## Background
We sell pool equipment online to owners of in-ground pools. We need a tracked robotic pool cleaner that scrubs and vacuums the floor, the walls and the waterline by itself. It ships ready to run in one parcel. Damage and early wear come back to us as returns, so the owner must be able to renew worn parts at home.

## Goals
- Clean pools up to 15 m long and 5 m deep in a two-hour cycle, crossing 15 m in under 100 s.
- Filter 15 m³/h and hold back grit of 0.15 mm and larger.
- Hold 4 litres of dirt, 1 kg when wet. The owner empties it without tools.
- Brushes and tracks can be changed with one cross-head screwdriver.
- Sell for about €750, with a works cost of at most €190 without supply and cable.

## Constraints
- 30,000 a year.
- At most 500 mm long, 480 mm wide and 320 mm high; at most 8.5 kg without the cable.
- Our poolside supply gives 28 V DC and 6.4 A. Its floating cable is 18.3 m long and 8 mm thick. The robot itself runs on 120 W.
- Electrical parts are sealed to IP68 at 5 m (0.5 bar).
- It is lifted out full of water, or hauled out by its cable: 220 N either way.
- With the robot opened for emptying and the dirt container out, a 12 mm test finger must not reach the pump's rotor.
- Chlorinated or salted water up to 35 °C, and years of sun.
- The maker has moulding, machining, sheet-metal and assembly shops. Its suppliers cover castings, extrusions, rubber, foam, springs, motors, electronics and standard parts.

## Design

**What the wall asks for**

The wall is the hard case. The robot must be nearly weightless in water, yet sink, and something must press it on. Floats bring its weight in water to about 7 N, an estimate to be weighed. The pump's outlet can do the pressing if it blows away from the tracks. The other cases are 0.5 bar outside the electrics, 220 N on handle or cable, and a full basket coming out.

**One motor for two tracks**

Two gearmotors would steer well. The second adds 0.6 kg, which the mass limit allows, but also another sealed shaft, and that works against the cost aim. I use one gearmotor and steer with water. It drives the right front wheel, the right track turns the rear axle, and the axle drives the left track. A small actuator turns a drum above the pump and sends water up, left or right.

The front wheels are large, so that the tracks meet the wall first and an internal gear fits inside. The rear wheels are small because the rear brush shares their axle. With front-sized wheels the axle would lie 70 mm up and need a 144 mm brush; at 38.8 mm it needs 82 mm.

The gearmotor gives 1.2 N·m at 100 rpm. A 14-tooth pinion in a 52-tooth ring makes that 4.5 N·m at 27 rpm. On the track's 64.6 mm pitch radius this is 69 N at 0.18 m/s, before losses. The front brush, geared to the same ring, may take 0.4 N·m, or 1.4 N·m at the wheel. That leaves 47 N against the rear brush, 7 N of weight, cable drag and whatever rises out at the waterline. Grip will run out before torque.

The tracks are TPU loops moulded 1.5% short, with no tensioner. At a modulus of 25 MPa, 0.015 × 3.4 × 40 × 25 gives about 50 N in each run. At 69 N the slack run keeps 15 N. At the motor's 2 N·m peak, or once the TPU has relaxed by a third, it goes slack, and the 5 mm teeth must prevent a jump. That is to be tried with an aged loop; if it jumps, a tensioner must be added.

At that peak the pinion sees 2/0.014 = 143 N, or 152 N along the line of action. It overhangs the nose bearing by 27 mm, with 24 mm between bearings, so that bearing carries 152 × 51/24 = 323 N. A 698 has a static rating of about 900 N. The 8 mm shaft sees some 73 MPa beside it. The shaft is stainless 316, turned and then ground for bearings and lip seals. The motor's tang lies loose in its slot and passes only torque.

**Where the dirt and the water go**

A bag under the floor would be simple, but the owner would have to turn over a wet 7.5 kg machine. I put a basket behind the pump, under a hinged lid, and open its floor to drop the dirt. It holds about 4.5 litres. Four panels with 100 µm mesh give some 0.065 m² of open area, so 15 m³/h passes at 0.064 m/s.

A bypass flap on each side opens at about 3 kPa if the mesh clogs. That pressure on the basket's floor outside its inlet, 119 × 211 less 34 × 164 mm, pushes down with 59 N. Two springs push up with 60 N and keep the rim against the lid. About 30 N of that reaches the latch.

The pump motor gives 0.25 N·m at 2,800 rpm, or 73 W. Without slip, the blades' 38 mm trailing pitch would move 24 m³/h. Against filter and ducts I estimate 13.4.

Through louvres of about 2,500 mm² that leaves at 1.5 m/s and presses with only 5.5 N. Suction under the floor must add the rest, so two rubber strips reach down to 4 mm above the ground. When the robot steers, about a third of the flow still goes up through a 12 mm gap under the drum. The side jet then gives 4 to 5 N, 67 mm ahead of the tracks' middle. That is about 0.3 N·m, against roughly as much to skid the tracks, so steering has to be proved in a tank. The upward thrust meanwhile falls to about a ninth, too little for a wall, so the controller steers on the floor only. The drum's port runs through its roof, so the water doesn't push the drum upward; 0.3 N·m from the actuator is 8 N at its rim.

With the lid open, a finger could follow that port from the outlet chimney down to the rotor. Thirteen ribs across the chimney's mouth leave gaps of 7.7 mm at most. They shut a sixth of it, which costs some flow.

**Five metres of water**

Both motors and the board share one case of glass-filled PP. At 5 m the lid carries 0.05 × π × 70² = 770 N, which presses the joint shut; ribs stiffen it. A 3 mm O-ring is squeezed by 0.7 mm, and two lip seals guard each shaft. The body around the case floods.

At 28 V the cable loses about 3 V at 4.8 A, which leaves 120 W and suits 24 V motors. The cable passes a clamp with two biting rings before its plug, to keep a pull off the contacts. The actuator has its own sealed connector, reached through the basket's bay.

**What 30,000 a year makes cheap**

A €40,000 mould spread over three years costs €0.44 a piece, so nearly everything is injection moulded, with gear teeth, clips, hinges and screw bosses included. The shell, handle and side panels are ASA for the sun. Wheels, gears and bushes are acetal and run in water. Basket parts are PP, and ducts in the dark are ABS. The brush tubes are sawn from extruded PVC. Motors, actuator, bearings, seals, connectors and screws are bought.

Moulding asks for draft everywhere. I let it work: the intake collar follows the taper of the basket's inlet, and the pinion's bore grips at its narrow end.

**Putting it together, and renewing it**

The motor unit is closed and leak-tested on the bench, then goes down into the chassis and slides 40 mm sideways over its four columns, so that the drive's neck enters its port. Pinion, rollers, wheels and tracks follow from outside, then housing, cable, manifold, cover, basket and lid.

For a new track the owner frees the two clips of a side panel, takes out one screw and draws the wheel off with the track. The brush mats open at a seam and button into their tubes, with the rollers in place.

**Against the brief**

- Crossing 15 m: met, 82 s at rated motor speed. Covering the whole pool in two hours: missed so far, as it depends on the steering, which has no torque to spare until more foam is in; then to be tested.
- Walls and waterline: missed so far. The jet alone presses with less than the robot's weight in water, and the foam that would halve this weight still lacks its room. With it, the climb is to be tested first.
- 15 m³/h: missed on my estimate of 13.4, less what the chimney's ribs cost, to be confirmed in a tank. A stronger pump would need more than 120 W.
- Grit of 0.15 mm: missed. The 100 µm mesh holds it, but the 0.25 mm of play round the intake collar lets a little past, and a clogged filter opens the bypass to unfiltered water. At bypass pressure the springs have almost no margin, and some dirt may pass the rim.
- 4 litres: met, about 4.5. 1 kg: to be tested. With 4.5 kg of draining water the handle lifts about 55 N. The rim's four barbs lap the frame by only 0.6 mm, so the handle's pegs hook under the frame's own walls instead. Half of the 55 N hangs on the floor's clasp.
- Emptying without tools: met.
- Brushes with one screwdriver: met. Tracks: missed so far, as the panel's clips have square barbs, whose backs must first be sloped so that a pull frees them. Then a change of track is to be tested, as the new loop must be stretched by about 15 mm, against 50 N in each run.
- Size: met. 443 mm over the rear fins, 424 mm wide, 288 mm high on unbent fins.
- Mass: met, 7.5 kg.
- One parcel, ready to run: not shown. The packing, with supply and cable, is still to be designed and drop-tested. Early wear must be found by long runs in gritty water.
- Supply: met, 4.8 A of the 6.4 A, with peaks capped at 6.2 A. Power: 25 V × 4.8 A is just 120 W at the robot, on an estimated cable loss, so it must be measured and the pump's limit set to suit.
- IP68 at 5 m: to be tested.
- 220 N on the handle: to be tested. The cover's two front toes would take about 80 N each and lap the housing by only 1.5 mm. So a screw beside each holds the front down; it takes about 90 N, or 2 MPa on its thread in the housing. On the cable: to be tested; the rings press its jacket with 4.3 MPa.
- Test finger: met. The bars round the pump leave 8.2 mm at most, and the ribs in the outlet chimney 7.7 mm. The side grilles' cells let the finger in, but it is 80 mm long and the rotor lies over 100 mm behind them.
- Chlorine, salt and sun: to be tested by soaking at 35 °C and weathering. How hot the motors get in their closed case in such water is still to be worked out.
- Cost: not costed. The works cost must be added up against the €190 before release. One drive motor, jet steering, a stretched track without a tensioner and moulded gears serve it.

**Still to be done**

The model below has none of this yet, and all of it holds up its release.

1. Add about 0.4 litre of foam, for which room must be found without upsetting the robot's balance: it brings the 7 N down to 3.5 and nearly halves the skidding torque.
2. Put a soft lip round the intake collar, tight enough to seal but with too little drag to hold the basket down against its springs, and slow the pump when mesh and intake together take 2 kPa, before the bypass opens; the springs then hold 60 N against 39 at most. The weaker jet may not hold the robot on a wall, so it must stay on the floor until the mesh is rinsed; whether that jet still turns it there is to be tested, and how to sense the 2 kPa is to be worked out.
3. Ask the buyer whether 13.4 m³/h, less what the ribs cost, will do at 120 W.
4. Slope the backs of the barbs on the side panels' clips, so that a pull frees a panel but knocks in use don't.

design.py (build123d, millimetres) builds the pieces and their assembly, and ends with product, the parts list, where each made piece names the folder of its shop programs. Its other words: bodies: what moves as one, the first standing still; joins: how the copies of a body hold; joints: a tree, each at 0 in the pose drawn; after: joints that move first; holds_by: the pair that keeps a setting, or hand, or load; flexible: thin and springy; stops: copies that meet at the end of a range; couples: gears, screws, belts and cables; rolls: how it runs on the floor; cables: drawn only; order: each copy with the way it comes from, and how far; show: about six seconds of the product at work; comes_out: pulls right out; along: threaded on before the wire is fixed; limbs: a latch, tab or flap that bends as part of its piece; yearly: how many are made in a year; spec: the ratings, loads, sizes and flows of such a product; drives: what moves each axis; tools: tool points with their payload. Part 1 of 3:

FILE: design.py
"""Tracked robotic pool cleaner. The front is -x, the drive is on the +y side."""
from functools import cache
from math import acos, asin, atan2, cos, degrees, hypot, pi, radians, sin, sqrt, tan

from build123d import *


# ---- Screws: thread, length, pilot hole, clearance hole, boss
BIG, MID, SMALL = (4.8, 19, 4, 5.3, 9.6), (4.2, 13, 3.5, 4.7, 8), (3.5, 9.5, 2.9, 4, 7)
PILOT, CLEAR, BOSS = 2, 3, 4
DRAFT = 0.6
WALL = 2.5

# ---- Tracks and wheels
TRACK_PITCH, TRACK_TEETH, LUGS = 10.4, 94, 47
FRONT_TEETH, REAR_TEETH = 39, 20
BAND, LUG_H, TOOTH_H = 3.4, 4, 5
TRACK_Y, TRACK_W, TOOTH_W = 168, 40, 31
FRONT_R = FRONT_TEETH * TRACK_PITCH / (2 * pi) - BAND / 2
REAR_R = REAR_TEETH * TRACK_PITCH / (2 * pi) - BAND / 2
CENTRES = 333.9
TRACK_STRETCH = 0.015  # a track is moulded so much shorter than it lies on the wheels: about 50 N in each run
SLOPE = asin((FRONT_R - REAR_R) / CENTRES)
FRONT_X, FRONT_Z = -150, FRONT_R + BAND + LUG_H
REAR_X, REAR_Z = FRONT_X + CENTRES * cos(SLOPE), REAR_R + BAND + LUG_H
WHEEL_W, FLANGE_T, WEB_Z = 34, 2.5, 16
STUB_D, STUB_END, STUB_RIBS, FRONT_BUSH_D, HUB_D = 26, 197, (0, 90, 135, 180, 305), 31, 37
REAR_JOURNAL, REAR_BUSH_D, REAR_HEX, HEX_END = 22, 28, 18, 192
FRONT_JOURNAL, MOUNT_D, FRONT_HEX, FRONT_HEX_END, MOUNT_EAR, MOUNT_Y = 14, 20, 10, 177, 17, 160

# ---- Gears inside the right front wheel
MODULE, RING_TEETH, PINION_TEETH, BRUSH_TEETH, GEAR_W, BACKLASH = 2, 52, 14, 15, 12, 0.35
PINION_ANGLE, BRUSH_ANGLE = 45, 240
PINION_OFF, BRUSH_OFF = (MODULE * (RING_TEETH - n) / 2 for n in (PINION_TEETH, BRUSH_TEETH))
PINION_X, PINION_Z = FRONT_X + PINION_OFF * cos(radians(PINION_ANGLE)), FRONT_Z + PINION_OFF * sin(radians(PINION_ANGLE))
BRUSH_X, BRUSH_Z = FRONT_X + BRUSH_OFF * cos(radians(BRUSH_ANGLE)), FRONT_Z + BRUSH_OFF * sin(radians(BRUSH_ANGLE))

# ---- Brushes
TUBE_D, TUBE_BORE, TUBE_HALF = 40, 35, 146
TUBE_KEYS, BUTTON_D, BUTTON_AT = 4, 6, 14
MAT_T, MAT_GAP, FIN_T, FIN_GAP = 2, 0.6, 1.8, 1.2
MAT_SEAM, STUD_TURN, STUDS_AT, FLOOD_AT, FLOOD_D = 45, 27, (-118, -59, 0, 59, 118), 91, 5
SWEEP = 2  # the soft fins reach so far past the tracks' lugs, from which all heights count, and bend on the floor
FRONT_BRUSH = dict(half=133, tip=BRUSH_Z + SWEEP, rows=16, fins=19, bow=-20)
REAR_BRUSH = dict(half=146, tip=REAR_Z + SWEEP, rows=12, fins=12, bow=0)

# ---- Side panels: (height, inset) from the rim to the face
PANEL_Y, PANEL_GAP = 203, 1.2
PANEL_ROWS = [(0, 0), (4, 0.1), (8, 10), (9, 24)]
PANEL_POSTS = [(x, side * y) for x, y in ((100, 33), (255, 19)) for side in (-1, 1)]
PANEL_CLIPS, CLIP_W, CLIP_T, BARB = [(80, -1), (282, 1)], 14, 2, 0.8

# ---- Grey housing: (height at x = 0, front, rear, half width); the rows rise to the rear like its top edge
HOUSING_ROWS = [(90, -204, 213, 182), (125, -198, 210, 178), (165, -187, 205, 170), (205, -170, 196, 158), (243, -153, 183, 144)]
RISE, HOUSING_WALL, RIM, LEDGE_DROP = tan(radians(3.3)), 3.1, 2.5, 3
TOP_Z = HOUSING_ROWS[-1][0]
SKIRT_SIDE = [(-230, 60), (-230, 50), (250, 50), (250, 184), (-21, 122, 60), (-141, 147, 35), (-168, 129), (-170, 60)]
SKIRT_FRONT = [(200, 150), (157, 142, 20), (132, 94, 42), (0, 89, 900), (-132, 94, 42), (-157, 142, 20), (-200, 150), (-200, 40), (200, 40)]
OPENING = [(-128, -116, 42), (139, -116, 10), (139, 116, 10), (-128, 116, 42)]
COLUMNS, COLUMN_Z, COLUMN_D, COLUMN_BOSS = [(x, side * y) for x, y in ((-93, 123), (152, 90)) for side in (-1, 1)], 165, 15, 19
COLUMN_WEB = [(6.5, 33), (4, 46)]  # between a front column and the wall: half width and top of each step
GRILLE = [(-76, 169, 10), (-1, 194, 10), (-1, 228, 9), (-81, 222, 10)]
GRILLE_MOUTH = [(-72, 175, 5), (-5, 197, 6), (-5, 224, 5), (-76.5, 218.5, 6)]
GRILLE_DUCT = [(-70, 178, 4), (-29, 191.5, 3), (-29, 220.5, 3), (-74, 217, 4)]
GRILLE_RECESS, GRILLE_END, CELL, CELL_BAR, CELL_AT, BARB_X = 1.5, 115, 13.4, 1.4, (-58, 203.5), (-60, -46)
WINDOW_W, WINDOW_Z, WINDOW_RIM, WINDOW_SUNK = 10, (100, 166), 2, 0.8

# ---- Cover and lid: (x, crown, half width of the spine, foot of its flank, height there, height at the edge)
CANOPY_ROWS = [(-166, 231, 40, 100, 229, 227), (-150, 237.5, 50, 100, 236, 235), (-135, 244, 55, 104, 240.5, 239), (-118, 253, 58, 116, 244, 241),
               (-104, 265, 62, 132, 246, 243), (-94, 275, 66, 140, 248, 245), (-78, 280, 68, 140, 251, 247), (-45, 283, 64, 136, 253, 250),
               (-10, 284, 52, 108, 258, 255), (30, 283, 45, 88, 260, 256), (70, 279, 42, 78, 261, 257), (104, 274, 40, 72, 261, 258),
               (124, 285, 40, 70, 262, 258), (150, 274, 41, 70, 261, 259), (176, 263, 42, 72, 260, 259), (192, 260, 42, 72, 258, 257)]
SEAM_X, SEAM, CANOPY_LEAN = -45, 0.6, (16, 3, 15)
FOOT_Z, FOOT_X, FOOT_IN, FOOT_SCREW = 238, -101, 84, (-116, 104)
FOOT_WALL, FOOT_PAD, FOOT_PAD_D, FOOT_WASHER, FOOT_SCREW_L = 3.6, 4.5, 19, (15, 5.3, 1.2), 25
CABLE_D, CABLE_AT, GROMMET_Z, GROMMET_HOLE = 8, (-119, -62), 242, 25
COVER_SCREWS, EAR_Z, HOOK_Y, HOOK_HALF, COVER_POST = [(-28, -124), (-28, 124)], 239, 81, 10.5, (-104, 30)
TOE_SCREW, TOE_SEAT, TOE_WELL = (-134, 38), 234.8, 10  # a screw beside each toe holds the cover's front down, from the bottom of a well
HINGE_X, HINGE_Z, HINGE_D, HINGE_Y, HINGE_W, HINGE_SCREW_X, HINGE_SEAT = 175, 257.5, 5, 28, 12, 163, 250.5
LID_OPEN, TAIL_L, TAIL_UP, TAIL_T, HOOD_X = 105, 26, 7.5, 3.8, (145.3, 153.5)
PLATE_Z, PLATE_SCREWS = 243.5, [(x, side * 100) for x in (30, 105) for side in (-1, 1)]
TOWERS, TOWER_Z, TOWER_D, TOWER_BORE = [(-34.5, -26), (-34.5, 26)], 270, 13, 8.4  # screw towers of the inner lid, beside the latch
OUTLET_X, OUTLET_HALF, LOUVRES, INLET_X, INLET_HALF = (56, 100), 33, 4, (-27, -6), 64
LATCH_X, LATCH_HALF, LATCH_SEAT, LATCH_SCREWS = -44, 20, 278.5, [(-35.5, -13), (-35.5, 13)]
FINGER_X, FINGER_Z = (-112, -62), 266  # the well under the latch's pad

# ---- Handle: (x, y, half width, above and below its seam, crest's shift inward) from the middle to one foot
HANDLE_ROWS = [(-154, 0, 12, 14, 7, 0), (-153, 34, 12, 14, 7, 0), (-149, 64, 12, 14, 8, 0), (-139, 87, 13, 14, 12, 2), (-122, 104, 16, 16, 21, 5), (-103, 112, 18, 19, 26, 7), (-82, 116, 18, 20, 28, 7)]
HANDLE_SEAM, HANDLE_LEAN, HANDLE_VENTS, HANDLE_RIBS = (-166, 275), 26, (-160.5, 46), (-22, 22)

# ---- Chassis
FLOOR_Z, TUB_WALL, TUB_DRAFT, TUB_HALF = 16, 2.8, 5, 134
TUB = [(-189, 0, 560), (-170, -TUB_HALF, 46), (164, -TUB_HALF, 60), (170, 0, 1200), (164, TUB_HALF, 60), (-170, TUB_HALF, 46)]
SHELF, SHELF_T = [(-215, 93), (-185, 93), (-161, 150), (225, 182)], 3
RIB_PITCH, RIB_H, RIBS_FROM, FLARE_FROM, RIB_FLARE = 6.5, 1.5, -50, 40, [(34, 0), (22, 1), (12, 3), (0, 6.5)]  # flare: depth under the shelf, and how far a rib stands out more there
BRACKET_X, BRACKET_Y, BRACKET_Z, BRACKET_NOTCH = -190, 135, (58, 97, 113), (139.5, 148, 73)
FRONT_TUNNEL = [(-240, 0), (-125.7, 0), (-127.7, 80, 42), (-240, 81)]
REAR_TUNNEL = [(133, 0), (260, 0), (260, 86), (136, 85, 44)]
CHEEK_Y, CHEEK_OUT, GUARD_Y, GUARD_IN, LEDGE_X, WEBS_X = 151, 154, 167, 3, (-152, 130), (-150, -96, 30, 80, 128)
INTAKE, COLLAR_Z, COLLAR_PLAY = (38, 62, 78), 54, 0.25
GUIDES_X, GUIDES_Y, GUIDE_Z, GUIDE_PLAY = (13, 100), 56, 66, 0.6
FLOAT_POST, FLOAT_Z, FRONT_FLOAT_Z = (-50, 108), (45, 177), (144, 223)
SPRINGS, STRIP_X, PLUG_Y, PLUG_D, FLAP_X = [(70, -96), (70, 96)], (14, 84), (-90, -45, 0, 45, 90), 5, 167
DRAIN_X, DRAIN_Y, DRAIN_W = ((140, 148), (151, 160)), (-60, -36, -12, 12, 36, 60), 20
BYPASS, BYPASS_SCREWS, BYPASS_Z = (30, 74, 116, 126), (20, 84), 28

# ---- Motor unit and jets
PUMP_X, CASE_R, CASE_WALL, CASE_FLOOR, CASE_Z, FLANGE_R, CASE_FLANGE = -85, 70, 3, 88, 131, 74, 4
CASE_EARS, UNIT_SLIDE = [(-26, 68), (-18, -88), (-159, -76), (-171, 16)], 40
WELL_R, WELL_Z, BARREL_R, BARREL_BORE, BARREL_END, NECK_D, NECK_END = 34, 46, 27.2, 23.5, 106, 25, 163
SHAFT_D, SHAFT_FLAT, SEAL_D, SEAL_W = 8, 3, 16, 5
JET_ANGLE, JET_W, DRUM_R, MANIFOLD_Z, MANIFOLD_TOP, FLOOR_LIP = 73, 42, 38, 182, 224, 1.5
TOP_PASS, MANIFOLD_PLAY = 12, 1  # the gap under the drum that always feeds the top jet; the room to grilles, cover and lid
THROAT_X, THROAT_RISE = 13, 14  # where the roof of the top jet's duct begins to rise over the drum, and how far


# ================================================================ sketch and feature helpers
def box(x0, x1, y0, y1, r=0):
    """The corners of a rectangle."""
    return [(x0, y0, r), (x1, y0, r), (x1, y1, r), (x0, y1, r)]


def polar(r, angle, about=(0, 0)):
    return about[0] + r * cos(radians(angle)), about[1] + r * sin(radians(angle))


def hexagon(flats, about=(0, 0), turn=0):
    return [polar(flats / sqrt(3), turn + 60 * k, about) for k in range(6)]


def grown(corners, by):
    """Corners (x, y, radius) moved outward: each with its point, the ways in and out, and its new radius."""
    points = [Vector(c[0], c[1]) for c in corners]
    hand = 1 if sum(a.cross(b).Z for a, b in zip(points, points[1:] + points[:1])) > 0 else -1
    out = []
    for k, (p, c) in enumerate(zip(points, corners)):
        a, b = (p - points[k - 1]).normalized(), (points[(k + 1) % len(points)] - p).normalized()
        normal = Vector(a.Y + b.Y, -a.X - b.X) * (hand / (1 + a.dot(b)))
        r = c[2] if len(c) > 2 else 0
        out.append((p + normal * by, a, b, r and max(r + by * (1 if hand * a.cross(b).Z > 0 else -1), 0.2)))
    return out


def outline(corners, z=0, grow=0):
    """A closed line of straights and corner arcs."""
    ends, edges = [], []
    for p, a, b, r in grown(corners, grow):
        half, p = acos(max(-1, min(1, a.dot(b)))) / 2, p + Vector(0, 0, z)
        ends.append((p - a * (r * tan(half)), p + (b - a).normalized() * (r / cos(half) - r), p + b * (r * tan(half)), r) if r else (p, p, p, 0))
    for (start, middle, end, r), following in zip(ends, ends[1:] + ends[:1]):
        edges += ([Edge.make_three_point_arc(start, middle, end)] if r else []) + [Edge.make_line(end, following[0])]
    return Wire(edges)


def between(wires, at=Plane.XY):
    """A solid ruled through outlines."""
    return Solid.make_loft([at.location * w for w in wires], ruled=True)


def prism(corners, z0, z1, draft=DRAFT, at=Plane.XY, grow=0):
    """An extrusion from z0 that narrows toward z1."""
    if not draft:
        return Solid.extrude(Face(at.location * outline(corners, z0, grow)), at.z_dir * (z1 - z0))
    return between([outline(corners, z0, grow), outline(corners, z1, grow - abs(z1 - z0) * tan(radians(draft)))], at)


def across(corners, half, draft=0, grow=0):
    """A side view (x, z) extruded to both sides, with its draft from the middle."""
    if not draft:
        return prism(corners, -half, half, 0, Plane.XZ, grow)
    less = half * tan(radians(draft))
    return between([outline(corners, -half, grow - less), outline(corners, 0, grow), outline(corners, half, grow - less)], Plane.XZ)


def turned(profile, xy=(0, 0), at=Plane.XY):
    """A profile (radius, height) revolved about the z of a plane."""
    return at.location * Pos(*xy) * Solid.revolve(Face(Plane.XZ.location * outline(profile)), 360, Axis.Z)


def peg(d, z0, z1, draft=DRAFT, xy=(0, 0), at=Plane.XY):
    """A round pin or hole, d across at z0, that narrows toward z1."""
    return turned([(0, z0), (d / 2, z0), (d / 2 - abs(z1 - z0) * tan(radians(draft)), z1), (0, z1)], xy, at)


def hole(d, z0, z1, xy=(0, 0), at=Plane.XY, lead=0.4, draft=0.55):
    """A hole with a lead-in at z0, from where it narrows."""
    way = 1 if z1 > z0 else -1
    return turned([(0, z0), (d / 2 + lead, z0), (d / 2, z0 + way * lead), (d / 2 - abs(z1 - z0) * tan(radians(draft)), z1), (0, z1)], xy, at)


def both(*solids):
    """Each solid and its mirror image on the other side of the robot."""
    return [*solids, *(s.mirror(Plane.XZ) for s in solids)]


def around(solid, count, start=0):
    return [solid.rotate(Axis.Z, start + 360 * k / count) for k in range(count)]


def cut(*solids):
    add(list(solids), mode=Mode.SUBTRACT)


def keep(solid):
    add(solid, mode=Mode.INTERSECT)


def common(a, b):
    found = a.intersect(b).solids()
    return found[0] if len(found) == 1 else Compound(found)


def blend(rows, x):
    """The row at x on curves that pass through the rows and never overshoot them."""
    rates = [[(v - u) / (b[0] - a[0]) for u, v in zip(a, b)] for a, b in zip(rows, rows[1:])]
    slopes = [rates[0], *([2 * p * q / (p + q) if p * q > 0 else 0 for p, q in zip(a, b)] for a, b in zip(rates, rates[1:])), rates[-1]]
    k = min(max(sum(r[0] <= x for r in rows) - 1, 0), len(rows) - 2)
    h = rows[k + 1][0] - rows[k][0]
    t = (x - rows[k][0]) / h
    return [(1 + 2 * t) * (1 - t) ** 2 * a + t * (1 - t) ** 2 * h * p + t * t * (3 - 2 * t) * b + t * t * (t - 1) * h * q for a, b, p, q in zip(rows[k], rows[k + 1], slopes[k], slopes[k + 1])]


LEFT = Plane.XZ  # side view; its z runs toward -y
ENDWISE = Plane.YZ  # front view; its z runs toward the rear


def on_side(side, y, x=0, z=0, turn=0):
    """The place of a piece whose z points outward on that side; turn lifts its x toward the top."""
    return Plane((x, side * y, z), x_dir=(cos(radians(turn)), 0, sin(radians(turn))), z_dir=(0, side, 0))


def on_track(side, y):
    """The same at the front axle, with x toward the rear axle."""
    return on_side(side, y, FRONT_X, FRONT_Z, -degrees(SLOPE))


# ================================================================ housing
def plan(z, front, rear, half, inset=0):
    """A section of the housing: bowed front, sides and rear, blended at the corners."""
    side = [(front + 25, half - 9), (-25, half + 9), (rear - 12, half - 15)]
    corners = [(front - 17, 0), *[(x, -y) for x, y in side], (rear + 6, 0), *side[::-1]]
    reach = {1: (42, 52), 3: (66, 58), 5: (58, 66), 7: (52, 42)}
    lift = lambda p: (p.X, p.Y, z + p.X * RISE)
    nodes = grown(corners, -inset)
    blends = {k: (nodes[k][0] - nodes[k][1] * (a - 0.8 * inset), nodes[k][0] + nodes[k][2] * (b - 0.8 * inset)) for k, (a, b) in reach.items()}
    spans = [(blends[k][0], nodes[k][0], blends[k][1]) if k % 2 else (blends[(k - 1) % 8][1], nodes[k][0], blends[k + 1][0]) for k in range(8)]
    return Wire([Edge.make_bezier(*map(lift, span)) for span in spans])


@cache
def hull(inset=0):
    """The housing's outer body, or the room inside it."""
    return Solid.make_loft([plan(*row, inset) for row in HOUSING_ROWS])


def above_top(drop):
    """All that lies above the housing's top edge, lowered by drop."""
    return across([(x, TOP_Z - drop + x * RISE) for x in (-300, 300)] + [(300, 400), (-300, 400)], 260)


def under_skirt(grow=0):
    """What the housing's lower edge leaves free: a V along the tracks, a bib in front."""
    return [across(SKIRT_SIDE, 260, grow=grow), prism(SKIRT_FRONT, -260, -150, 0, ENDWISE, grow)]


def ledge_z(x):
    return TOP_Z - LEDGE_DROP + x * RISE


def slot(width):
    return box(-width / 2, width / 2, WINDOW_Z[0] - (width - WINDOW_W) / 2, WINDOW_Z[1] + (width - WINDOW_W) / 2, width / 2 - 0.3)


def hook_place(side):
    """Where a hook of the cover passes the ledge: x points into the housing, from the foot of its rim."""
    edge = plan(*HOUSING_ROWS[-1], RIM).edges().sort_by(Axis.X)[0]
    along = min((k / 200 for k in range(201)), key=lambda t: abs((edge @ t).Y - side * HOOK_Y))
    x, way = (edge @ along).X, edge % along
    return Plane((x, side * HOOK_Y, ledge_z(x)), x_dir=(1, -way.X / way.Y, 0), z_dir=(0, 0, 1))


def housing_wells():
    """The screw wells that reach down to the chassis columns, inside."""
    return [peg(COLUMN_D - 4.4, COLUMN_Z + 3, 262, -DRAFT, xy) for xy in COLUMNS]


def housing_ports():
    """What the side and front slides leave: the seats and holes of grilles and window."""
    seat = prism(GRILLE, 200, 130, 0, LEFT, 0.4).cut(hull(GRILLE_RECESS))
    surround = prism(slot(WINDOW_W + 2 * WINDOW_RIM), -215, -175, 0, ENDWISE).cut(hull(WINDOW_SUNK))
    return [*both(seat, prism(GRILLE_MOUTH, 135, 200, -DRAFT, LEFT, 2.1)), surround, prism(slot(WINDOW_W + 0.4), -215, -175, 0, ENDWISE)]


def housing_seat():
    top = HOUSING_ROWS[-1]
    return between([plan(TOP_Z - LEDGE_DROP, *top[1:], RIM), plan(TOP_Z + 3, *top[1:], RIM - 0.2)])


def housing_pilots():
    return [*[hole(BIG[PILOT], EAR_Z, EAR_Z - 22, xy) for xy in COVER_SCREWS], *both(hole(SMALL[PILOT], HINGE_SEAT, HINGE_SEAT - 9, (HINGE_SCREW_X, HINGE_Y)), hole(SMALL[PILOT], ledge_z(TOE_SCREW[0]) + 0.3, FRONT_FLOAT_Z[1] + 0.5, TOE_SCREW))]


def hook_slots():
    return [prism(box(0.3, 8, -13, 13), -9, 5, -1, hook_place(side)) for side in (-1, 1)]


def hood_rooms(end):
    """Under each hood, from below: two bays for the lid's tails, which run back to end, and a pocket between them."""
    inner, roof = HINGE_W / 2 - 0.3, HINGE_Z + TAIL_UP
    bays = [box(HOOD_X[0] + 2.2, end, *sorted((HINGE_Y + way * inner, HINGE_Y + way * (inner + TAIL_T + 0.6)))) for way in (-1, 1)]
    return both(*[prism(room, roof, 226, -0.55) for room in (*bays, box(HOOD_X[0] + 2.2, HOOD_X[1] - 2, HINGE_Y - inner + 2.2, HINGE_Y + inner - 2.2))])


def hinge_ribs():
    """They tie each hood and saddle to the rear wall."""
    side = [(HOOD_X[0], ledge_z(HOOD_X[0]) - 1), (HOOD_X[0], ledge_z(HOOD_X[0]) - 8), (198, 214), (198, ledge_z(198) - 1)]
    ribs = [prism(box(x, 199, HINGE_Y + y - 1.1, HINGE_Y + y + 1.1), 252, 212) for x, y in ((HOOD_X[0], -11.4), (HOOD_X[1] - 1.5, 0), (HOOD_X[0], 11.4))]
    return both(*[common(common(rib, across(side, 60)), hull(HOUSING_WALL / 2)) for rib in ribs])


def cable_tab(wall=0):
    """The tab that shuts the cover's cable slot in front of the grommet, or the room in it."""
    back, base = CABLE_AT[0] - 16.6, 222 if wall else 230
    side = [(-147.3, base), (-147.2, 231), (-145.3, 238.3), (-138, GROMMET_Z - 0.4), (back + 1, GROMMET_Z - 0.4), (back + 1, base)]
    return common(across(side, 80, grow=-wall), prism(box(-156, back, CABLE_AT[1] - 4.2, CABLE_AT[1] + 4.2), base, 250, grow=-wall))


def gate_land(half):
    """Shaves a few tenths off the widest point of a rim, where the gate is cut off."""
    keep(prism(box(-250, 250, -half, half), 50, 300, 0))


def make_housing():
    under = LEDGE_DROP + WALL
    with BuildPart() as housing:
        add(hull())
        cut(hull(HOUSING_WALL).cut(above_top(under)))
        cut(*under_skirt())
        gate_land(179.6)
        cut(housing_seat())
        cut(prism(OPENING, 220, 262, -1))
        # screw wells, bosses for the cover, saddles and bosses for the lid's hinges
        add([peg(COLUMN_D, COLUMN_Z, 262, -DRAFT, xy).cut(above_top(under - 1)) for xy in COLUMNS])
        add([peg(BIG[BOSS], EAR_Z, EAR_Z - 16, xy=xy) for xy in COVER_SCREWS])
        (x, y), high, low = TOE_SCREW, ledge_z(TOE_SCREW[0]) - 1.5, FRONT_FLOAT_Z[1] + 1
        add(both(peg(SMALL[BOSS], high, low, xy=TOE_SCREW), common(prism(box(-165, x, y - 1, y + 1), high, low), hull(HOUSING_WALL / 2))))  # a rib ties each boss to the front wall
        add(both(peg(SMALL[BOSS], HINGE_SEAT, HINGE_SEAT - 11, xy=(HINGE_SCREW_X, HINGE_Y)),
                 prism(box(HINGE_X - 2, HINGE_X + 2, HINGE_Y - 5, HINGE_Y + 5), ledge_z(HINGE_X) - 1, HINGE_Z - HINGE_D / 2 - 0.2, 3)))
        add([*both(prism(box(*HOOD_X, HINGE_Y - 12.5, HINGE_Y + 12.5), ledge_z(HOOD_X[0]) - 1, HINGE_Z + TAIL_UP + WALL - 0.2)), *hinge_ribs()])  # the hoods stop the open lid
        cut(*hood_rooms(HINGE_X + 4.2))
        add(cable_tab())
        cut(cable_tab(2))
        cut(*housing_wells(), *[peg(BIG[CLEAR], COLUMN_Z - 1, COLUMN_Z + 4, 0, xy) for xy in COLUMNS], *housing_pilots(), *hook_slots())
        cut(*both(prism(box(FOOT_SCREW[0] - 10.5, FOOT_SCREW[0] + 16, FOOT_SCREW[1] - 16, FOOT_SCREW[1] + 10.5, 8), 228, 236, -1)))  # room for the handle's screws
        for port in housing_ports():
            cut(port)
    return housing.part


def honeycomb_plane(depth):
    """A plane that leans like the housing's side at the grille, depth under its face."""
    return Plane((-50, -(160 - depth), 200), x_dir=(1, 0, 0), z_dir=(0, -cos(radians(19)), sin(radians(19))))


def grille_slab(depth0, depth1):
    return prism(box(-80, 90, -60, 60), -depth0, -depth1, 0, honeycomb_plane(0))


def leaning(corners, depth, grow=0):
    """A side view laid onto the plane that lies depth under the grille's face."""
    plane = honeycomb_plane(0).offset(-depth)
    flat = [(c[0] - plane.origin.X, (c[1] - plane.origin.Z) / plane.y_dir.Z, c[2]) for c in corners]
    return plane.location * outline(flat, 0, grow)


def scoop(wall=0):
    """The hollow in the grille's face, or the body behind it."""
    return Solid.make_loft([leaning(GRILLE_DUCT, 11 + 0.9 * wall, wall + 0.4), leaning(GRILLE_MOUTH, 2.5 + 0.9 * wall, wall - 0.4), leaning(GRILLE_MOUTH, -8, wall)], ruled=True)


def grille_cells():
    (x0, z0), step = CELL_AT, CELL + CELL_BAR
    centres = [(x0 + i * step * cos(pi / 6), z0 + (j + i % 2 / 2) * step) for i in range(-1, 3) for j in range(-2, 2)]
    return [hexagon(CELL, c) for c in centres]


def mouth_z(way, x, out):
    """The lower (-1) or upper (1) edge of the grille's mouth, moved outward."""
    a, b = GRILLE_MOUTH[:2] if way < 0 else GRILLE_MOUTH[2:]
    return a[1] + (b[1] - a[1]) * (x - a[0]) / (b[0] - a[0]) + way * out


def grille_barb(way):
    """A barb that catches behind the housing's wall."""
    band = lambda outer: [(x, mouth_z(way, x, out), 0) for x, out in zip(BARB_X + BARB_X[::-1], (-2.5, -2.5, outer, outer))]
    ramp = Solid.make_loft([leaning(band(out), depth) for depth, out in ((1, 3.05), (5, 3), (9.5, 0.6))], ruled=True)
    return common(ramp, hull(HOUSING_WALL + 0.1))


def barb_slot(way, outward=0, inward=0, sunk=0):
    """The straight way up or down out of the gap between flange and barb."""
    def corner(x, inset, more):
        z = mouth_z(way, x, 1.4)
        return x, min(p.Y for p, _ in hull(inset).find_intersection_points(Axis((x, 0, z), (0, 1, 0)))) + more, z - way * sunk
    root = [corner(x, GRILLE_RECESS - 0.1, -outward) for x in BARB_X] + [corner(x, HOUSING_WALL + 0.1, inward) for x in BARB_X[::-1]]
    return Solid.extrude(Face(Wire.make_polygon(root)), (0, 0, way * 90))


@cache
def make_left_grille():
    with BuildPart() as grille:
        add(prism(GRILLE, 200, 130, 0, LEFT))
        keep(hull(-0.5))
        cut(hull(GRILLE_RECESS - 0.1))
        add(common(scoop(1.6), hull(0.5)))
        add(prism(GRILLE_DUCT, GRILLE_END, 170, -DRAFT, LEFT, 1.3).cut(grille_slab(10, -40)))
        add([grille_barb(way) for way in (-1, 1)])
        cut(scoop())
        cut(barb_slot(-1, -0.1, 0.03), barb_slot(1, 0.03, -0.1))
        bore = prism(GRILLE_DUCT, GRILLE_END - 1, 170, DRAFT, LEFT)
        cut(bore.cut(grille_slab(13.5, -40)))
        inner = prism(GRILLE_DUCT, 130, 175, DRAFT, LEFT, -0.6)
        cut(*[s for cell in grille_cells() for s in prism(cell, 125, 175, DRAFT, LEFT, 0.2).intersect(inner) or [] if s.volume > 500])
    return grille.part


def make_right_grille():
    with BuildPart() as grille:
        add(make_left_grille())
        mirror(about=Plane.XZ, mode=Mode.REPLACE)
    return grille.part


def make_window():
    with BuildPart() as window:
        add(prism(slot(WINDOW_W + 0.2), -175, -215, 0.55, ENDWISE))
        keep(hull(WINDOW_SUNK + 0.3))
        cut(hull(HOUSING_WALL + 0.2))
        flange = common(prism(slot(WINDOW_W + 6), -175, -215, 1, ENDWISE), hull(HOUSING_WALL + 0.03))  # welded to the wall from behind
        add(flange.cut(hull(HOUSING_WALL + 1.6)))
    return window.part


# ================================================================ cover and lid
def canopy_section(x, wall):
    """Across the top at x: crown, two hollow flanks and two shoulders."""
    _, crown, spine, foot, low, edge = blend(CANOPY_ROWS, x)
    before, after = blend(CANOPY_ROWS, x - 3), blend(CANOPY_ROWS, x + 3)
    sink = [wall * hypot(1, (after[k] - before[k]) / 6) for k in (1, 4, 5)]
    crown, low, edge, spine, foot = crown - sink[0], low - sink[1], edge - sink[2], spine - 0.4 * wall, foot - 0.4 * wall
    sag, run = min(1.5, (crown - low) / 4), (foot - spine) / 3
    half = [[(spine, crown - sag), (spine + run * 0.8, crown - sag * (1 + 1.6 * run / spine)), (foot - run * 1.6, low + (low - edge) * run * 1.6 / (165 - foot)), (foot, low)], [(foot, low), (165, edge)], [(165, edge), (165, 215)]]
    spans = [[(-spine, crown - sag), (0, crown + sag), (spine, crown - sag)], *half, [(165, 215), (-165, 215)], *[[(-y, z) for y, z in span[::-1]] for span in half[::-1]]]
    return Wire([Edge.make_bezier(*[(x, y, z) for y, z in span]) if len(span) > 2 else Edge.make_line(*[(x, y, z) for y, z in span]) for span in spans])


@cache
def canopy(front, wall=0):
    """The white top as one body, or the room under it: the cover's part in front, or the lid's."""
    start, end, count = (-163, SEAM_X + 6, 20) if front else (SEAM_X - 6, 189, 41)
    top = Solid.make_loft([canopy_section(start + (end - start) * k / (count - 1), wall) for k in range(count)])
    _, x0, x1, half = HOUSING_ROWS[-1]
    inset, below = RIM + 0.3 + wall, wall / 5
    sides = between([plan(TOP_Z - LEDGE_DROP + 0.05 - below, x0, x1, half, inset), plan(TOP_Z + 50, x0 + CANOPY_LEAN[0], x1 - CANOPY_LEAN[1], half - CANOPY_LEAN[2], inset)])
    return common(top, sides)


FOOT_NOTCH = [(-175, FOOT_Z), (FOOT_X, FOOT_Z, 6), (FOOT_X + 11, FOOT_Z + 15, 20), (FOOT_X + 24, FOOT_Z + 55), (-175, FOOT_Z + 55)]


def cover_dents(grow=0):
    """Flat seats for the handle's feet, the toe screws, the grommet and the latch, and a well for the finger that lifts the latch. The feet's seats have a thicker wall."""
    more = grow * FOOT_WALL / WALL
    foot = common(prism(FOOT_NOTCH, 60, 170, 0, LEFT, more), prism(box(-200, 0, -200, -FOOT_IN), FOOT_Z - 6, 300, -12, grow=more - 1.3))
    return [*both(foot, peg(TOE_WELL + 2 * grow, TOE_SEAT - 1.5 * grow, 290, -5, TOE_SCREW)), peg(34 + 2 * grow, GROMMET_Z - grow, 290, -5, CABLE_AT), prism(box(-80, -30, -LATCH_HALF - 1, LATCH_HALF + 1, 5), LATCH_SEAT - grow, 290, -5, grow=grow),
            prism(box(*FINGER_X, -LATCH_HALF - 1, LATCH_HALF + 1, 5), FINGER_Z - grow, 290, -5, grow=grow)]


def cover_room(wall=WALL):
    room = canopy(True, wall)
    for dent in cover_dents(wall):
        room = room.cut(dent)
    return room


def cover_hooks():
    """Two toes that slide under the housing's rim."""
    toe = [(3.8, 4.6), (2.6, 4.6), (0.9, 1), (0.7, -WALL - 0.3), (-1.2, -WALL - 0.5), (-1.2, -WALL - 2.4), (3.4, -WALL - 3.2)]
    place = hook_place(1)
    return both(common(prism(toe, -14, 14, 0, Plane(place.origin, x_dir=place.x_dir, z_dir=-place.y_dir)), prism(box(-170, -120, HOOK_Y - HOOK_HALF, HOOK_Y + HOOK_HALF), 220, 240, 0)))


def cover_holes():
    slot = prism(box(-170, CABLE_AT[0], CABLE_AT[1] - 4.5, CABLE_AT[1] + 4.5), 228, 250, -1)  # the cable is laid in from the front
    return [slot, peg(GROMMET_HOLE, GROMMET_Z - 4, GROMMET_Z + 1, 0, CABLE_AT), *both(peg(BIG[CLEAR], FOOT_Z - FOOT_PAD - 1, FOOT_Z + 1, 0, FOOT_SCREW), peg(SMALL[CLEAR], TOE_SEAT - 4, TOE_SEAT + 1, 0, TOE_SCREW))]


def cover_post(d, draft, wall):
    """A post or its core, from just above the manifold's roof up into the cover."""
    foot = MANIFOLD_TOP + MANIFOLD_PLAY
    return both(common(peg(d, foot, 285, draft, COVER_POST), canopy(True, wall)), peg(d, foot, EAR_Z, draft, COVER_POST))


def behind_seam():
    return prism(box(SEAM_X - SEAM / 2 + 0.1, 0, -170, 170), EAR_Z - 6, 300, -0.55)


def make_cover():
    edge = SEAM_X - SEAM / 2
    with BuildPart() as cover:
        add(canopy(True))
        for dent in cover_dents():
            cut(dent)
        cut(cover_room())
        gate_land(143.2)
        add(both(peg(FOOT_PAD_D, FOOT_Z - 1, FOOT_Z - FOOT_PAD, 3, FOOT_SCREW)))  # pads for the washers of the handle's screws
        # two bulkheads with the screw ears
        x, y = COVER_SCREWS[1]
        add(both(common(prism(box(edge - 2.7, edge + 2, y - 18, y + 20), EAR_Z + 35, EAR_Z), canopy(True, WALL / 2))))
        cut(behind_seam())
        add(both(prism([(edge - 1.5, y - 8), (x + 8, y - 8, 6), (x + 8, y + 8, 6), (edge - 1.5, y + 8)], EAR_Z, EAR_Z + 3, 1)))
        for side in (-7, 7):
            add(both(common(prism(box(edge - 2, x + 2, y + side - 0.9, y + side + 0.9), EAR_Z + 2, EAR_Z + 12), across([(edge - 2, EAR_Z), (x + 1, EAR_Z), (x + 1, EAR_Z + 2.8), (edge - 2, EAR_Z + 10.5)], 170))))
        add([*cover_hooks(), *cover_post(9, -DRAFT, WALL / 2)])  # the posts hold the manifold down, ahead of the pump's push
        cut(*cover_post(6, DRAFT, WALL))
        cut(*cover_holes(), *[peg(BIG[CLEAR], EAR_Z - 1, EAR_Z + 4, 0, xy) for xy in COVER_SCREWS])
    return cover.part


LID_HEEL = [(140, 235), (200, 235), (200, 254), (171, 254), (140, 247)]


def lid_openings():
    """Louvres of the top jet, and the notches of latch and hinges."""
    step = (OUTLET_X[1] - OUTLET_X[0] + 2) / LOUVRES
    louvres = [prism(box(OUTLET_X[0] + k * step, OUTLET_X[0] + (k + 1) * step - 2, -OUTLET_HALF, OUTLET_HALF, 2), 266, 290, -1) for k in range(LOUVRES)]
    return [*louvres, prism(box(SEAM_X - 10, LATCH_X + 6, -LATCH_HALF - 1, LATCH_HALF + 1, 2), 270, 290, -1),
            *both(prism(box(HOOD_X[1] + 1.7, 195, HINGE_Y - HINGE_W / 2 - 0.15, HINGE_Y + HINGE_W / 2 + 0.15), 245, 290, -DRAFT))]


def lid_cheeks():
    """Two cheeks carry each hinge pin. Their tails pass the ledge, and lie under the housing's hood when the lid is open."""
    def shut(ahead):
        return polar(hypot(ahead, TAIL_UP), degrees(atan2(TAIL_UP, -ahead)) + LID_OPEN, (HINGE_X, HINGE_Z))
    front, root, tip, inner = HOOD_X[1] + 2, HINGE_X - 11, shut(TAIL_L), HINGE_W / 2 + 0.3
    side = across([(front - 0.2, 275), (front + 0.1, ledge_z(front) + 0.6), (root, ledge_z(root) + 0.6), shut(TAIL_L - 5.5), tip, (HINGE_X + 3.1, tip[1]), (HINGE_X + 3.6, 275)], 60)
    section = [(inner + 0.3, 228), (inner, HINGE_Z), (inner + 0.2, 276), (inner + TAIL_T + 0.1, 276), (inner + TAIL_T - 0.4, 228)]
    cheeks = [common(side, prism([(HINGE_Y + way * y, z) for y, z in section], 140, 190, 0, ENDWISE)) for way in (-1, 1)]
    return both(*[common(cheek, canopy(False, 0.8)) for cheek in cheeks], *[common(cheek, prism(box(140, 190, 0, 60), 220, HINGE_Z + 2, 0)) for cheek in cheeks])


def lid_ribs():
    """Ribs on both sides of each hood, and cross walls to the cheeks, spread the stop's load into the lid."""
    low, ribs = ledge_z(HINGE_X) + 1, []
    side = across([(112, 290), (112, 276), (HOOD_X[0], low), (190, low), (190, 290)], 60)
    for way in (-1, 1):
        span = lambda a, b: sorted((HINGE_Y + way * a, HINGE_Y + way * b))
        ribs += [common(prism(box(112, HINGE_X + 1, *span(13.2, 15.2)), low, 289, -DRAFT), side), *[prism(box(x, x + 2, *span(9, 14)), low, 289, -DRAFT) for x in (HOOD_X[1] + 2.6, HINGE_X - 3)]]
    return both(*[common(rib, canopy(False, 1)) for rib in ribs])


def lid_bosses():
    """The place and height of each seat of the inner lid."""
    return [(xy, PLATE_Z + WALL) for xy in PLATE_SCREWS] + [(xy, TOWER_Z) for xy in TOWERS]


def make_lid():
    with BuildPart() as lid:
        add(canopy(False))
        cut(canopy(False, WALL))
        gate_land(143.8)
        cut(prism(box(-70, SEAM_X + SEAM / 2, -170, 170), 200, 300, 0))
        add([common(peg(SMALL[BOSS], z, 290, -DRAFT, xy), canopy(False, WALL / 2)) for xy, z in lid_bosses()])  # bosses for the inner lid
        cut(*lid_openings(), *[hole(SMALL[PILOT], z, z + 10.5, xy) for xy, z in lid_bosses()])
        cut(across(LID_HEEL, 170))
        add(lid_cheeks())
        add(lid_ribs())
        add(both(peg(HINGE_D, HINGE_Y - HINGE_W / 2 - 1.5, HINGE_Y + HINGE_W / 2 + 1.5, 0, (HINGE_X, HINGE_Z), LEFT)))
    return lid.part


# ================================================================ handle
def seam_z(x):
    return HANDLE_SEAM[1] - (x - HANDLE_SEAM[0]) * tan(radians(HANDLE_LEAN))


@cache
def handle_half(way, wall=0):
    """The handle above (1) or below (-1) its seam, or the room in that half."""
    half = [(k, *row) for k, row in enumerate(HANDLE_ROWS)]
    rows = [(-k, x, -y, *rest) for k, x, y, *rest in half[:0:-1]] + half
    sections = []
    for k in range(-12, 13):
        _, x, y, wide, up, down, crest = blend(rows, k / 2)
        a, b = blend(rows, k / 2 - 0.3), blend(rows, k / 2 + 0.3)
        out = Vector(a[2] - b[2], b[1] - a[1]).normalized()
        wide, high, base = wide - wall, (up if way > 0 else down) - wall * 1.1, -wall / 3
        spot = lambda u, h: (x + out.X * u, y + out.Y * u, seam_z(x + out.X * u) + way * h)
        peak, arcs = -crest * (way > 0), []
        for s in (-1, 1):
            lean = crest / 8 * (s > 0)  # the legs' outer faces fall away flat
            side, rise, top = (0.96 - 0.1 * lean, 0.9 - 0.5 * lean, 0.72 - 0.42 * lean) if way > 0 else (0.96, 0.62, 0.55)
            arcs.append(Edge.make_bezier(spot(s * wide, base), spot(peak + (s * wide - peak) * side, high * rise), spot(peak + (s * wide - peak) * top, high), spot(peak, high)))
        sections.append(Wire([*arcs, Edge.make_line(spot(-wide, base), spot(wide, base))]))
    return Solid.make_loft(sections)


def over_feet(grow=0):
    """The room that the cover's seats leave to the handle."""
    notch = [FOOT_NOTCH[0], (FOOT_X - 0.5, FOOT_Z, 6), *[(c[0] - 0.5, *c[1:]) for c in FOOT_NOTCH[2:4]], FOOT_NOTCH[4]]
    return across(notch, 170, grow=grow)


def handle_vents():
    return both(peg(5.5, seam_z(HANDLE_VENTS[0]) + 6.5, 295, -1, HANDLE_VENTS))


def make_handle_top():
    with BuildPart() as shell:
        add(handle_half(1))
        cut(handle_half(1, WALL))
        keep(over_feet())
        post = peg(BIG[BOSS], FOOT_Z + WALL, 275, -DRAFT, FOOT_SCREW)
        add(both(common(post, handle_half(1, WALL / 2)), post.cut(across([(-140, seam_z(-140) + 2), (-90, seam_z(-90) + 2), (-90, 300), (-140, 300)], 170))))
        cut(*both(hole(BIG[PILOT], FOOT_Z + WALL, FOOT_Z + 25.5, FOOT_SCREW)), *handle_vents())
    return shell.part


def make_handle_bottom():
    with BuildPart() as shell:
        add(handle_half(-1))
        keep(over_feet())
        cut(common(handle_half(-1, WALL), over_feet(-WALL)))
        for y in HANDLE_RIBS:  # they rise into the top shell and locate it for welding
            rib = common(prism(box(-175, -135, y - 0.85, y + 0.85), 250, 290), across([(-175, 250), (-135, 250), *[(x, seam_z(x) + 2.5) for x in (-135, -175)]], 170))
            add([common(rib, handle_half(-1, WALL / 2)).cut(handle_half(1)), common(rib, handle_half(1, WALL + 0.15))])
        cut(*both(peg(BIG[CLEAR], FOOT_Z - 1, FOOT_Z + WALL + 1, 0, FOOT_SCREW)))
    return shell.part


# ================================================================ tracks and side panels
def loop(grow, z=0, size=1):
    """The line round both wheels, grow outside their rims; size scales the band's middle line."""
    tilt, ends = 90 - degrees(SLOPE), [(r + BAND / 2) * size - BAND / 2 + grow for r in (FRONT_R, REAR_R)]
    front, rear = ([(*polar(r, a, (x, 0)), z) for a in angles] for r, x, angles in zip(ends, (0, CENTRES * size), ((tilt, 180, -tilt), (-tilt, 0, tilt))))
    return Wire([Edge.make_three_point_arc(*front), Edge.make_line(front[2], rear[0]), Edge.make_three_point_arc(*rear), Edge.make_line(rear[2], front[0])])


def along_track(count, size):
    """Even places on the band's middle line, from the front; x points outward."""
    front, rear = FRONT_R + BAND / 2, REAR_R + BAND / 2
    arc, run = front * (pi / 2 + SLOPE), CENTRES * cos(SLOPE)
    half, tilt = arc + run + rear * (pi / 2 - SLOPE), 90 - degrees(SLOPE)
    for k in range(count):
        s = 2 * half * k / count
        s, hand = (s, 1) if s <= half else (2 * half - s, -1)
        if s < arc:
            angle = 180 - degrees(s / front)
            x, y = polar(front, angle)
        elif s < arc + run:
            angle, (x, y) = tilt, polar(s - arc, tilt - 90, polar(front, tilt))
        else:
            angle = degrees((half - s) / rear)
            x, y = polar(rear, angle, (CENTRES, 0))
        yield Location((x * size, hand * y * size, 0), hand * angle)


def make_track(size=1):
    """As it lies on the wheels, or with a smaller size as it is moulded."""
    tread = lambda high, wide: [(0, -wide - 1), (BAND / 2 + high, -wide + 0.6 * high), (BAND / 2 + high, wide - 0.6 * high), (0, wide + 1)]
    lug = between([outline(tread(h, w), z) for z, h, w in ((0.3, 1.5, 3.4), (4, LUG_H, 4), (TRACK_W - 4, LUG_H, 4), (TRACK_W - 0.3, 1.5, 3.4))])
    tooth = prism([(0, 2.6), (-BAND / 2 - TOOTH_H, 1.3), (-BAND / 2 - TOOTH_H, -1.3), (0, -2.6)], 0, TOOTH_W, 0)
    with BuildPart() as track:
        add(between([loop(BAND, z, size) for z in (0, TRACK_W)]))
        cut(between([loop(0, z, size) for z in (0, TRACK_W)]))
        add([place * lug for place in along_track(LUGS, size)])
        add([place * tooth for place in along_track(TRACK_TEETH, size)])
    return track.part


def panel_body(wall=0):
    rows = [(max(z - wall, 1) if z else -wall / 2, inset + wall * (1 if inset < 5 else 0.3)) for z, inset in PANEL_ROWS]
    body = between([loop(-PANEL_GAP - inset, z) for z, inset in rows])
    for (z, _), r in zip(rows[1:], (2.6 - 0.8 * wall, 14)):
        body = body.fillet(r, [e for e in body.edges() if abs(e.bounding_box().min.Z - z) + abs(e.bounding_box().max.Z - z) < 0.01])
    return body


CLIP_CATCH = CHEEK_Y - 0.05 - PANEL_Y


def make_side_panel():
    face, foot = PANEL_ROWS[-1][0] - WALL + 0.3, CHEEK_OUT - PANEL_Y
    with BuildPart() as panel:
        add(panel_body())
        cut(panel_body(WALL))
        # posts, ribs and clips
        add([peg(11, face, foot, 0.55, xy) for xy in PANEL_POSTS])
        (x0, y0), (x1, y1) = PANEL_POSTS[1], PANEL_POSTS[3]
        add([prism([(x0, s * y0 - 0.8), (x1, s * y1 - 0.8), (x1, s * y1 + 0.8), (x0, s * y0 + 0.8)], face, 0, 1) for s in (-1, 1)])
        add(prism(box(PANEL_CLIPS[0][0], PANEL_CLIPS[1][0], -0.8, 0.8), face, 0, 1))
        cut(*[peg(7.6, foot, face - 0.3, 0.55, xy) for xy in PANEL_POSTS])
        for x, way in PANEL_CLIPS:
            add(prism(box(x - CLIP_T / 2, x + CLIP_T / 2, -CLIP_W / 2, CLIP_W / 2), CLIP_CATCH, face, -0.55))
            barb = [(-CLIP_T / 2, 0), (CLIP_T / 2 + BARB, 0), (CLIP_T / 2 + BARB - 0.05, -0.6), (0, -4), (-CLIP_T / 2 + 0.1, -4)]
            add(prism([(x + way * u, CLIP_CATCH + v) for u, v in barb], -CLIP_W / 2, CLIP_W / 2, 0, LEFT))
    return panel.part


# ================================================================ brushes
def seam_turn(z, half, bow, **_):
    """Where the edges of a mat meet; they follow the bow of its rows."""
    return MAT_SEAM + bow * (z ** 2 - FLOOD_AT ** 2) / half ** 2


def fin_places(half, rows, fins, **brush):
    """The middle of each fin: its angle about the roller, and its place along it."""
    return [(seam_turn(z, half, **brush) + 360 * (row + 0.5) / rows, z) for z in [half * ((2 * k + 1) / fins - 1) for k in range(fins)] for row in range(rows)]


def stud_places():
    return [(MAT_SEAM + turn, z) for turn in (STUD_TURN, 360 - STUD_TURN) for z in STUDS_AT]


def flood_places():
    """Holes through mat and tube let the air out of a roller."""
    return [(MAT_SEAM + 360 * k / TUBE_KEYS, z) for k in range(TUBE_KEYS) for z in (-FLOOD_AT, FLOOD_AT)]


def brush_fin(half, tip, fins, **_):
    """It tapers to its tip on all four sides."""
    long = half / fins - FIN_GAP / 2
    return between([outline(box(-t / 2, t / 2, less - long, long - less), r) for r, t, less in ((TUBE_D / 2 + MAT_T / 2, FIN_T + 0.6, 0), (tip, FIN_T - 0.6, 0.4))], Plane.YZ)


def mat_stud():
    return Plane.YZ.location * plug(TUBE_D / 2, TUBE_BORE / 2 - 0.3, (0, 0))


def flood_hole():
    return peg(FLOOD_D, TUBE_BORE / 2 - 1, TUBE_D / 2 + MAT_T + 1, 0, at=Plane.YZ)


def on_roller(solid, places):
    return [Location((0, 0, z), turn) * solid for turn, z in places]


def brush_mat(brush):
    """A soft mat with rows of short fins. It opens at its seam and wraps round the roller in place; a row of studs at each edge buttons into the tube."""
    half, r = brush["half"], TUBE_D / 2
    slit = [Location((0, 0, z), seam_turn(z, **brush)) * outline(box(r - 2, r + MAT_T + 1, -MAT_GAP / 2, MAT_GAP / 2)) for z in [(half + 1) * k / 6 for k in range(-6, 7)]]
    with BuildPart() as mat:
        Cylinder(r + MAT_T, 2 * half)
        Cylinder(r, 2 * half, mode=Mode.SUBTRACT)
        cut(between(slit))
        cut(*on_roller(flood_hole(), flood_places()))
        add(on_roller(mat_stud(), stud_places()))
        add(on_roller(brush_fin(**brush), fin_places(**brush)))
    return mat.part


def make_front_brush():
    return brush_mat(FRONT_BRUSH)


def make_rear_brush():
    return brush_mat(REAR_BRUSH)

# ================================================================ chassis
def tub(wall=0):
    """The tub's outer body between the brush tunnels, or the room in it."""
    body = prism(TUB, FLOOR_Z + wall, 200, -TUB_DRAFT, grow=wall * (tan(radians(TUB_DRAFT)) - 1))
    return body.cut(across(FRONT_TUNNEL, 170, grow=wall), across(REAR_TUNNEL, 170, grow=wall))


def over_shelf(lift=0):
    """All above the underside of the shelf that closes the gap to the housing; it rises a little outward."""
    return across([*SHELF, (SHELF[-1][0], 330), (SHELF[0][0], 330)], 200, DRAFT, 1.4 - lift)


def tub_rib(shelf_z=None, skew=0):
    """One rib on the leaning wall, which faces +x; under a shelf its crest flares out, sideways by skew."""
    lean = tan(radians(TUB_DRAFT))
    leaning_bar = lambda section: Solid.extrude(Face(outline(section, FLOOR_Z + 6)).translate((6 * lean, 0, 0)), (180 * lean, 0, 180))
    rib = leaning_bar([(-0.5, -2.2), (RIB_H, -0.9), (RIB_H, 0.9), (-0.5, 2.2)])
    if not shelf_z:
        return rib
    crest = [(RIB_H + more, shelf_z - depth) for depth, more in RIB_FLARE]
    side = [(0, crest[0][1]), *crest, (crest[-1][0], 199), (0, 199)]
    gusset = [(out, half + (out - RIB_H) * skew) for out, half in ((-0.5, -1.4), (9, -0.8), (9, 0.8), (-0.5, 1.4))]
    return rib.fuse(common(across([(out + (z - FLOOR_Z) * lean, z) for out, z in side], 8), leaning_bar(gusset)))


def tub_ribs():
    """Upright ribs across the front and round the rear half, where they flare out under the shelf."""
    ribs, line, ((x0, z0), (x1, z1)) = [], outline(TUB), SHELF[-2:]
    samples = [(line.position_at(k / 2000), line.tangent_at(k / 2000)) for k in range(2000)]
    step = line.length / 2000
    for centre, inside in ((max, lambda p: p.X > RIBS_FROM), (min, lambda p: p.X < 0 and abs(p.Y) < 112)):
        start = centre(range(2000), key=lambda k: samples[k][0].X)
        for n in range(60):
            p, t = samples[(start + round((n + 0.5) * RIB_PITCH / step)) % 2000]
            if not inside(p):
                break
            shelf_z = z0 + (z1 - z0) * (p.X - x0) / (x1 - x0) if p.X > FLARE_FROM else None
            skew = -t.Y / t.X if shelf_z and p.X < LEDGE_X[1] - RIB_PITCH else 0  # over the ledge they point along the pull of the mould's slide
            ribs.append(Plane(p, x_dir=(t.Y, -t.X, 0), z_dir=(0, 0, 1)).location * tub_rib(shelf_z, skew))
    return ribs


def inboard_of_cheek():
    """All between the two cheeks, which lean in by their draft."""
    lean = lambda z: CHEEK_Y + (FRONT_Z - z) * tan(radians(0.55))
    return prism([(s * lean(z), z) for s, z in ((-1, -80), (1, -80), (1, 340), (-1, 340))], -320, 320, 0, ENDWISE)


def guard_body(y0, grow=0):
    """The outline of the left track guard, from y0 out to its edge."""
    return between([loop(grow - GUARD_IN + (GUARD_Y - y) * tan(radians(DRAFT)), y) for y in (y0, GUARD_Y)], on_track(-1, 0))


def ledge_zone(drop):
    """Above the line of the guards' upper edge, lowered by drop, where the ledge joins them to the tub."""
    top = lambda x: FRONT_Z + (FRONT_R - GUARD_IN - drop) / cos(2 * SLOPE) - (x - FRONT_X) * tan(2 * SLOPE)
    return [(LEDGE_X[0], top(LEDGE_X[0]) - 1.5), (FRONT_X + 12, top(FRONT_X + 12)), (LEDGE_X[1], top(LEDGE_X[1])), (LEDGE_X[1], 210), (LEDGE_X[0], 210)]


def mount_ears():
    return [polar(MOUNT_EAR, BRUSH_ANGLE + a, (BRUSH_X, BRUSH_Z)) for a in (-90, 90)]


def guard():
    """The left cheek with its rim, the front wheel's stub and the seats of both brushes."""
    place, front, rear, brush = on_track(-1, 0), (FRONT_X, FRONT_Z), (REAR_X, REAR_Z), (BRUSH_X, BRUSH_Z)
    with BuildPart(mode=Mode.PRIVATE) as cheek:
        add(guard_body(140).cut(inboard_of_cheek()))
        cut(between([loop(-GUARD_IN - WALL - 0.2, CHEEK_OUT), loop(-GUARD_IN - WALL + 0.1, GUARD_Y + 1)], place))
        # stub, bosses and pegs
        add([peg(STUB_D + 0.9, CHEEK_OUT - 1, STUB_END, DRAFT, front, LEFT), peg(REAR_BUSH_D + 6, CHEEK_OUT - 1, GUARD_Y, 1, rear, LEFT),
             *[peg(SMALL[BOSS], CHEEK_OUT - 1, MOUNT_Y, 1, xy, LEFT) for xy in mount_ears()], *[peg(7.2, CHEEK_OUT - 1, CHEEK_OUT + 3, 8, xy, place) for xy in PANEL_POSTS]])
        add([prism(box(STUB_D / 2 - 1, FRONT_R - 5, -1, 1), CHEEK_OUT - 1, GUARD_Y - 2.5, at=on_side(-1, 0, *front, a)) for a in STUB_RIBS])
        cut(turned([(BIG[BOSS] / 2 + 0.3, CHEEK_OUT), (STUB_D / 2 - 2.9, CHEEK_OUT), (STUB_D / 2 - 2.4, STUB_END), (BIG[BOSS] / 2 - 0.2, STUB_END)], front, LEFT))
        cut(prism(box(0, 20, -2, 2), STUB_END, STUB_END - 5, 2, on_side(-1, 0, *front, 90)).cut(peg(12, 190, 200, 0, front, LEFT)))
        cut(hole(BIG[PILOT], STUB_END, CHEEK_OUT + 1, front, LEFT), *[hole(SMALL[PILOT], MOUNT_Y, CHEEK_Y + 1, xy, LEFT) for xy in mount_ears()])
        cut(hole(REAR_BUSH_D, GUARD_Y, 140, rear, LEFT), prism(box(0, 45, -REAR_JOURNAL / 2 - 0.3, REAR_JOURNAL / 2 + 0.3), 148, GUARD_Y + 1, -1, on_side(-1, 0, *rear)))
        cut(hole(MOUNT_D + 0.2, CHEEK_OUT, 140, brush, LEFT), prism(box(0, 45, -FRONT_JOURNAL / 2 - 0.3, FRONT_JOURNAL / 2 + 0.3), 148, GUARD_Y + 1, -1, on_side(-1, 0, *brush, BRUSH_ANGLE)))
        cut(*[prism(box(*sorted((x + way * (CLIP_T / 2 + 0.1), x - way * (CLIP_T / 2 + 1.2))), -CLIP_W / 2 - 0.3, CLIP_W / 2 + 0.3), 148, 156, -1, place) for x, way in PANEL_CLIPS])
    return cheek.part.solid()


def columns():
    """Hollow posts for the housing and the motor unit: place, top, and the floor or tunnel that each stands on."""
    stand = lambda x: FLOOR_Z if -120 < x < 130 else 60
    return [(xy, COLUMN_Z, stand(xy[0])) for xy in COLUMNS] + [(xy, CASE_Z - CASE_FLANGE, stand(xy[0])) for xy in CASE_EARS]


def column_room(xy, top, grow=0):
    r, lean = COLUMN_D / 2 - 1.8 + grow, tan(radians(1))
    roof = top - COLUMN_BOSS - WALL + grow
    return turned([(0, 5), (r + (top - 5) * lean, 5), (r + (top - roof) * lean, roof), (0, roof)], xy)


def air_vents():
    """A notch in the shoulder of each hollow column and a hole in the float's post let their air out."""
    notch = lambda top: prism(box(4.5, 10, -1, 1), top - COLUMN_BOSS - WALL - 0.5, top + 1, -0.55)
    return [*[Pos(*xy) * notch(top) for xy, top, _ in columns()], peg(2, FLOAT_POST_TOP - WALL, FLOAT_POST_TOP + 1, 0, FLOAT_POST)]


def intake_collar():
    """It follows the taper of the basket's snout, and has a lead-in."""
    fit = lambda z: (BASKET_Z[0] - WALL - 1 - z) * tan(radians(1)) - COLLAR_PLAY
    return between([outline(SNOUT, z, fit(z) - lead) for z, lead in ((FLOOR_Z + TUB_WALL - 1, 0), (COLLAR_Z - 2.5, 0), (COLLAR_Z, 1.1))])


def bracket_top():
    """From the cheek down to the bracket's free corner."""
    return [(-CHEEK_Y - 1, BRACKET_Z[2]), (1 - CHEEK_Y, BRACKET_Z[2]), (-BRACKET_Y, BRACKET_Z[1])]


def brush_bracket():
    """The notched plate that shields the left end of the front roller."""
    (low, _, high), (y0, y1, roof) = BRACKET_Z, BRACKET_NOTCH
    face = [(-BRACKET_Y - 0.5, low, 2), (-y0, low), (-y0 - 0.3, roof, 1), (0.3 - y1, roof, 1), (-y1, low), (-CHEEK_Y - 1, low), *bracket_top()]
    plate = common(prism(face, BRACKET_X - 2, BRACKET_X + 2, 0, ENDWISE), prism(box(BRACKET_X - 1.5, BRACKET_X + 1.5, -160, -120), high + 1, low - 1))
    return common(plate, guard_body(128))


def floor_openings():
    """Intake, bypass slots and the holes for rubber plugs."""
    x0, x1, y0, y1 = BYPASS
    return [prism(SNOUT, COLLAR_Z + 1, FLOOR_Z - 1, -1, grow=-3.5),
            *both(prism(box(x0, x1, y0, y1, 2), FLOOR_Z - 1, FLOOR_Z + 5, 0)), *[peg(PLUG_D, FLOOR_Z - 1, FLOOR_Z + 5, 0, (x, y)) for x in STRIP_X for y in PLUG_Y]]


def basket_guides():
    """Fins with a ramp that leads the basket onto the collar, and a step that bears it when it is full."""
    step, base = BASKET_Z[0] - WALL - 1, FLOOR_Z + TUB_WALL - 1
    near = BASKET_IN - GUIDE_PLAY - 0.25

    def fin(at, turn, long):
        place = Plane((*at, 0), x_dir=polar(1, turn), z_dir=(0, 0, 1))
        side = [(-6.2, base), (-6, step), (0, step), (0.2, GUIDE_Z - 11), (6, GUIDE_Z), (long, GUIDE_Z), (long + 0.5, base)]
        return place.location * common(across(side, 3), prism(box(-9, 40, -1.3, 1.3), base, GUIDE_Z + 1))
    return both(fin((BASKET_X[0] + near, GUIDES_Y), 180, 12), fin((BASKET_X[1] - near, GUIDES_Y), 0, 12.5),
                *[common(fin((x, BASKET_HALF - near), 90, 34), tub(TUB_WALL / 2)) for x in GUIDES_X])


FLOAT_POST_TOP = FLOAT_Z[0] + 45
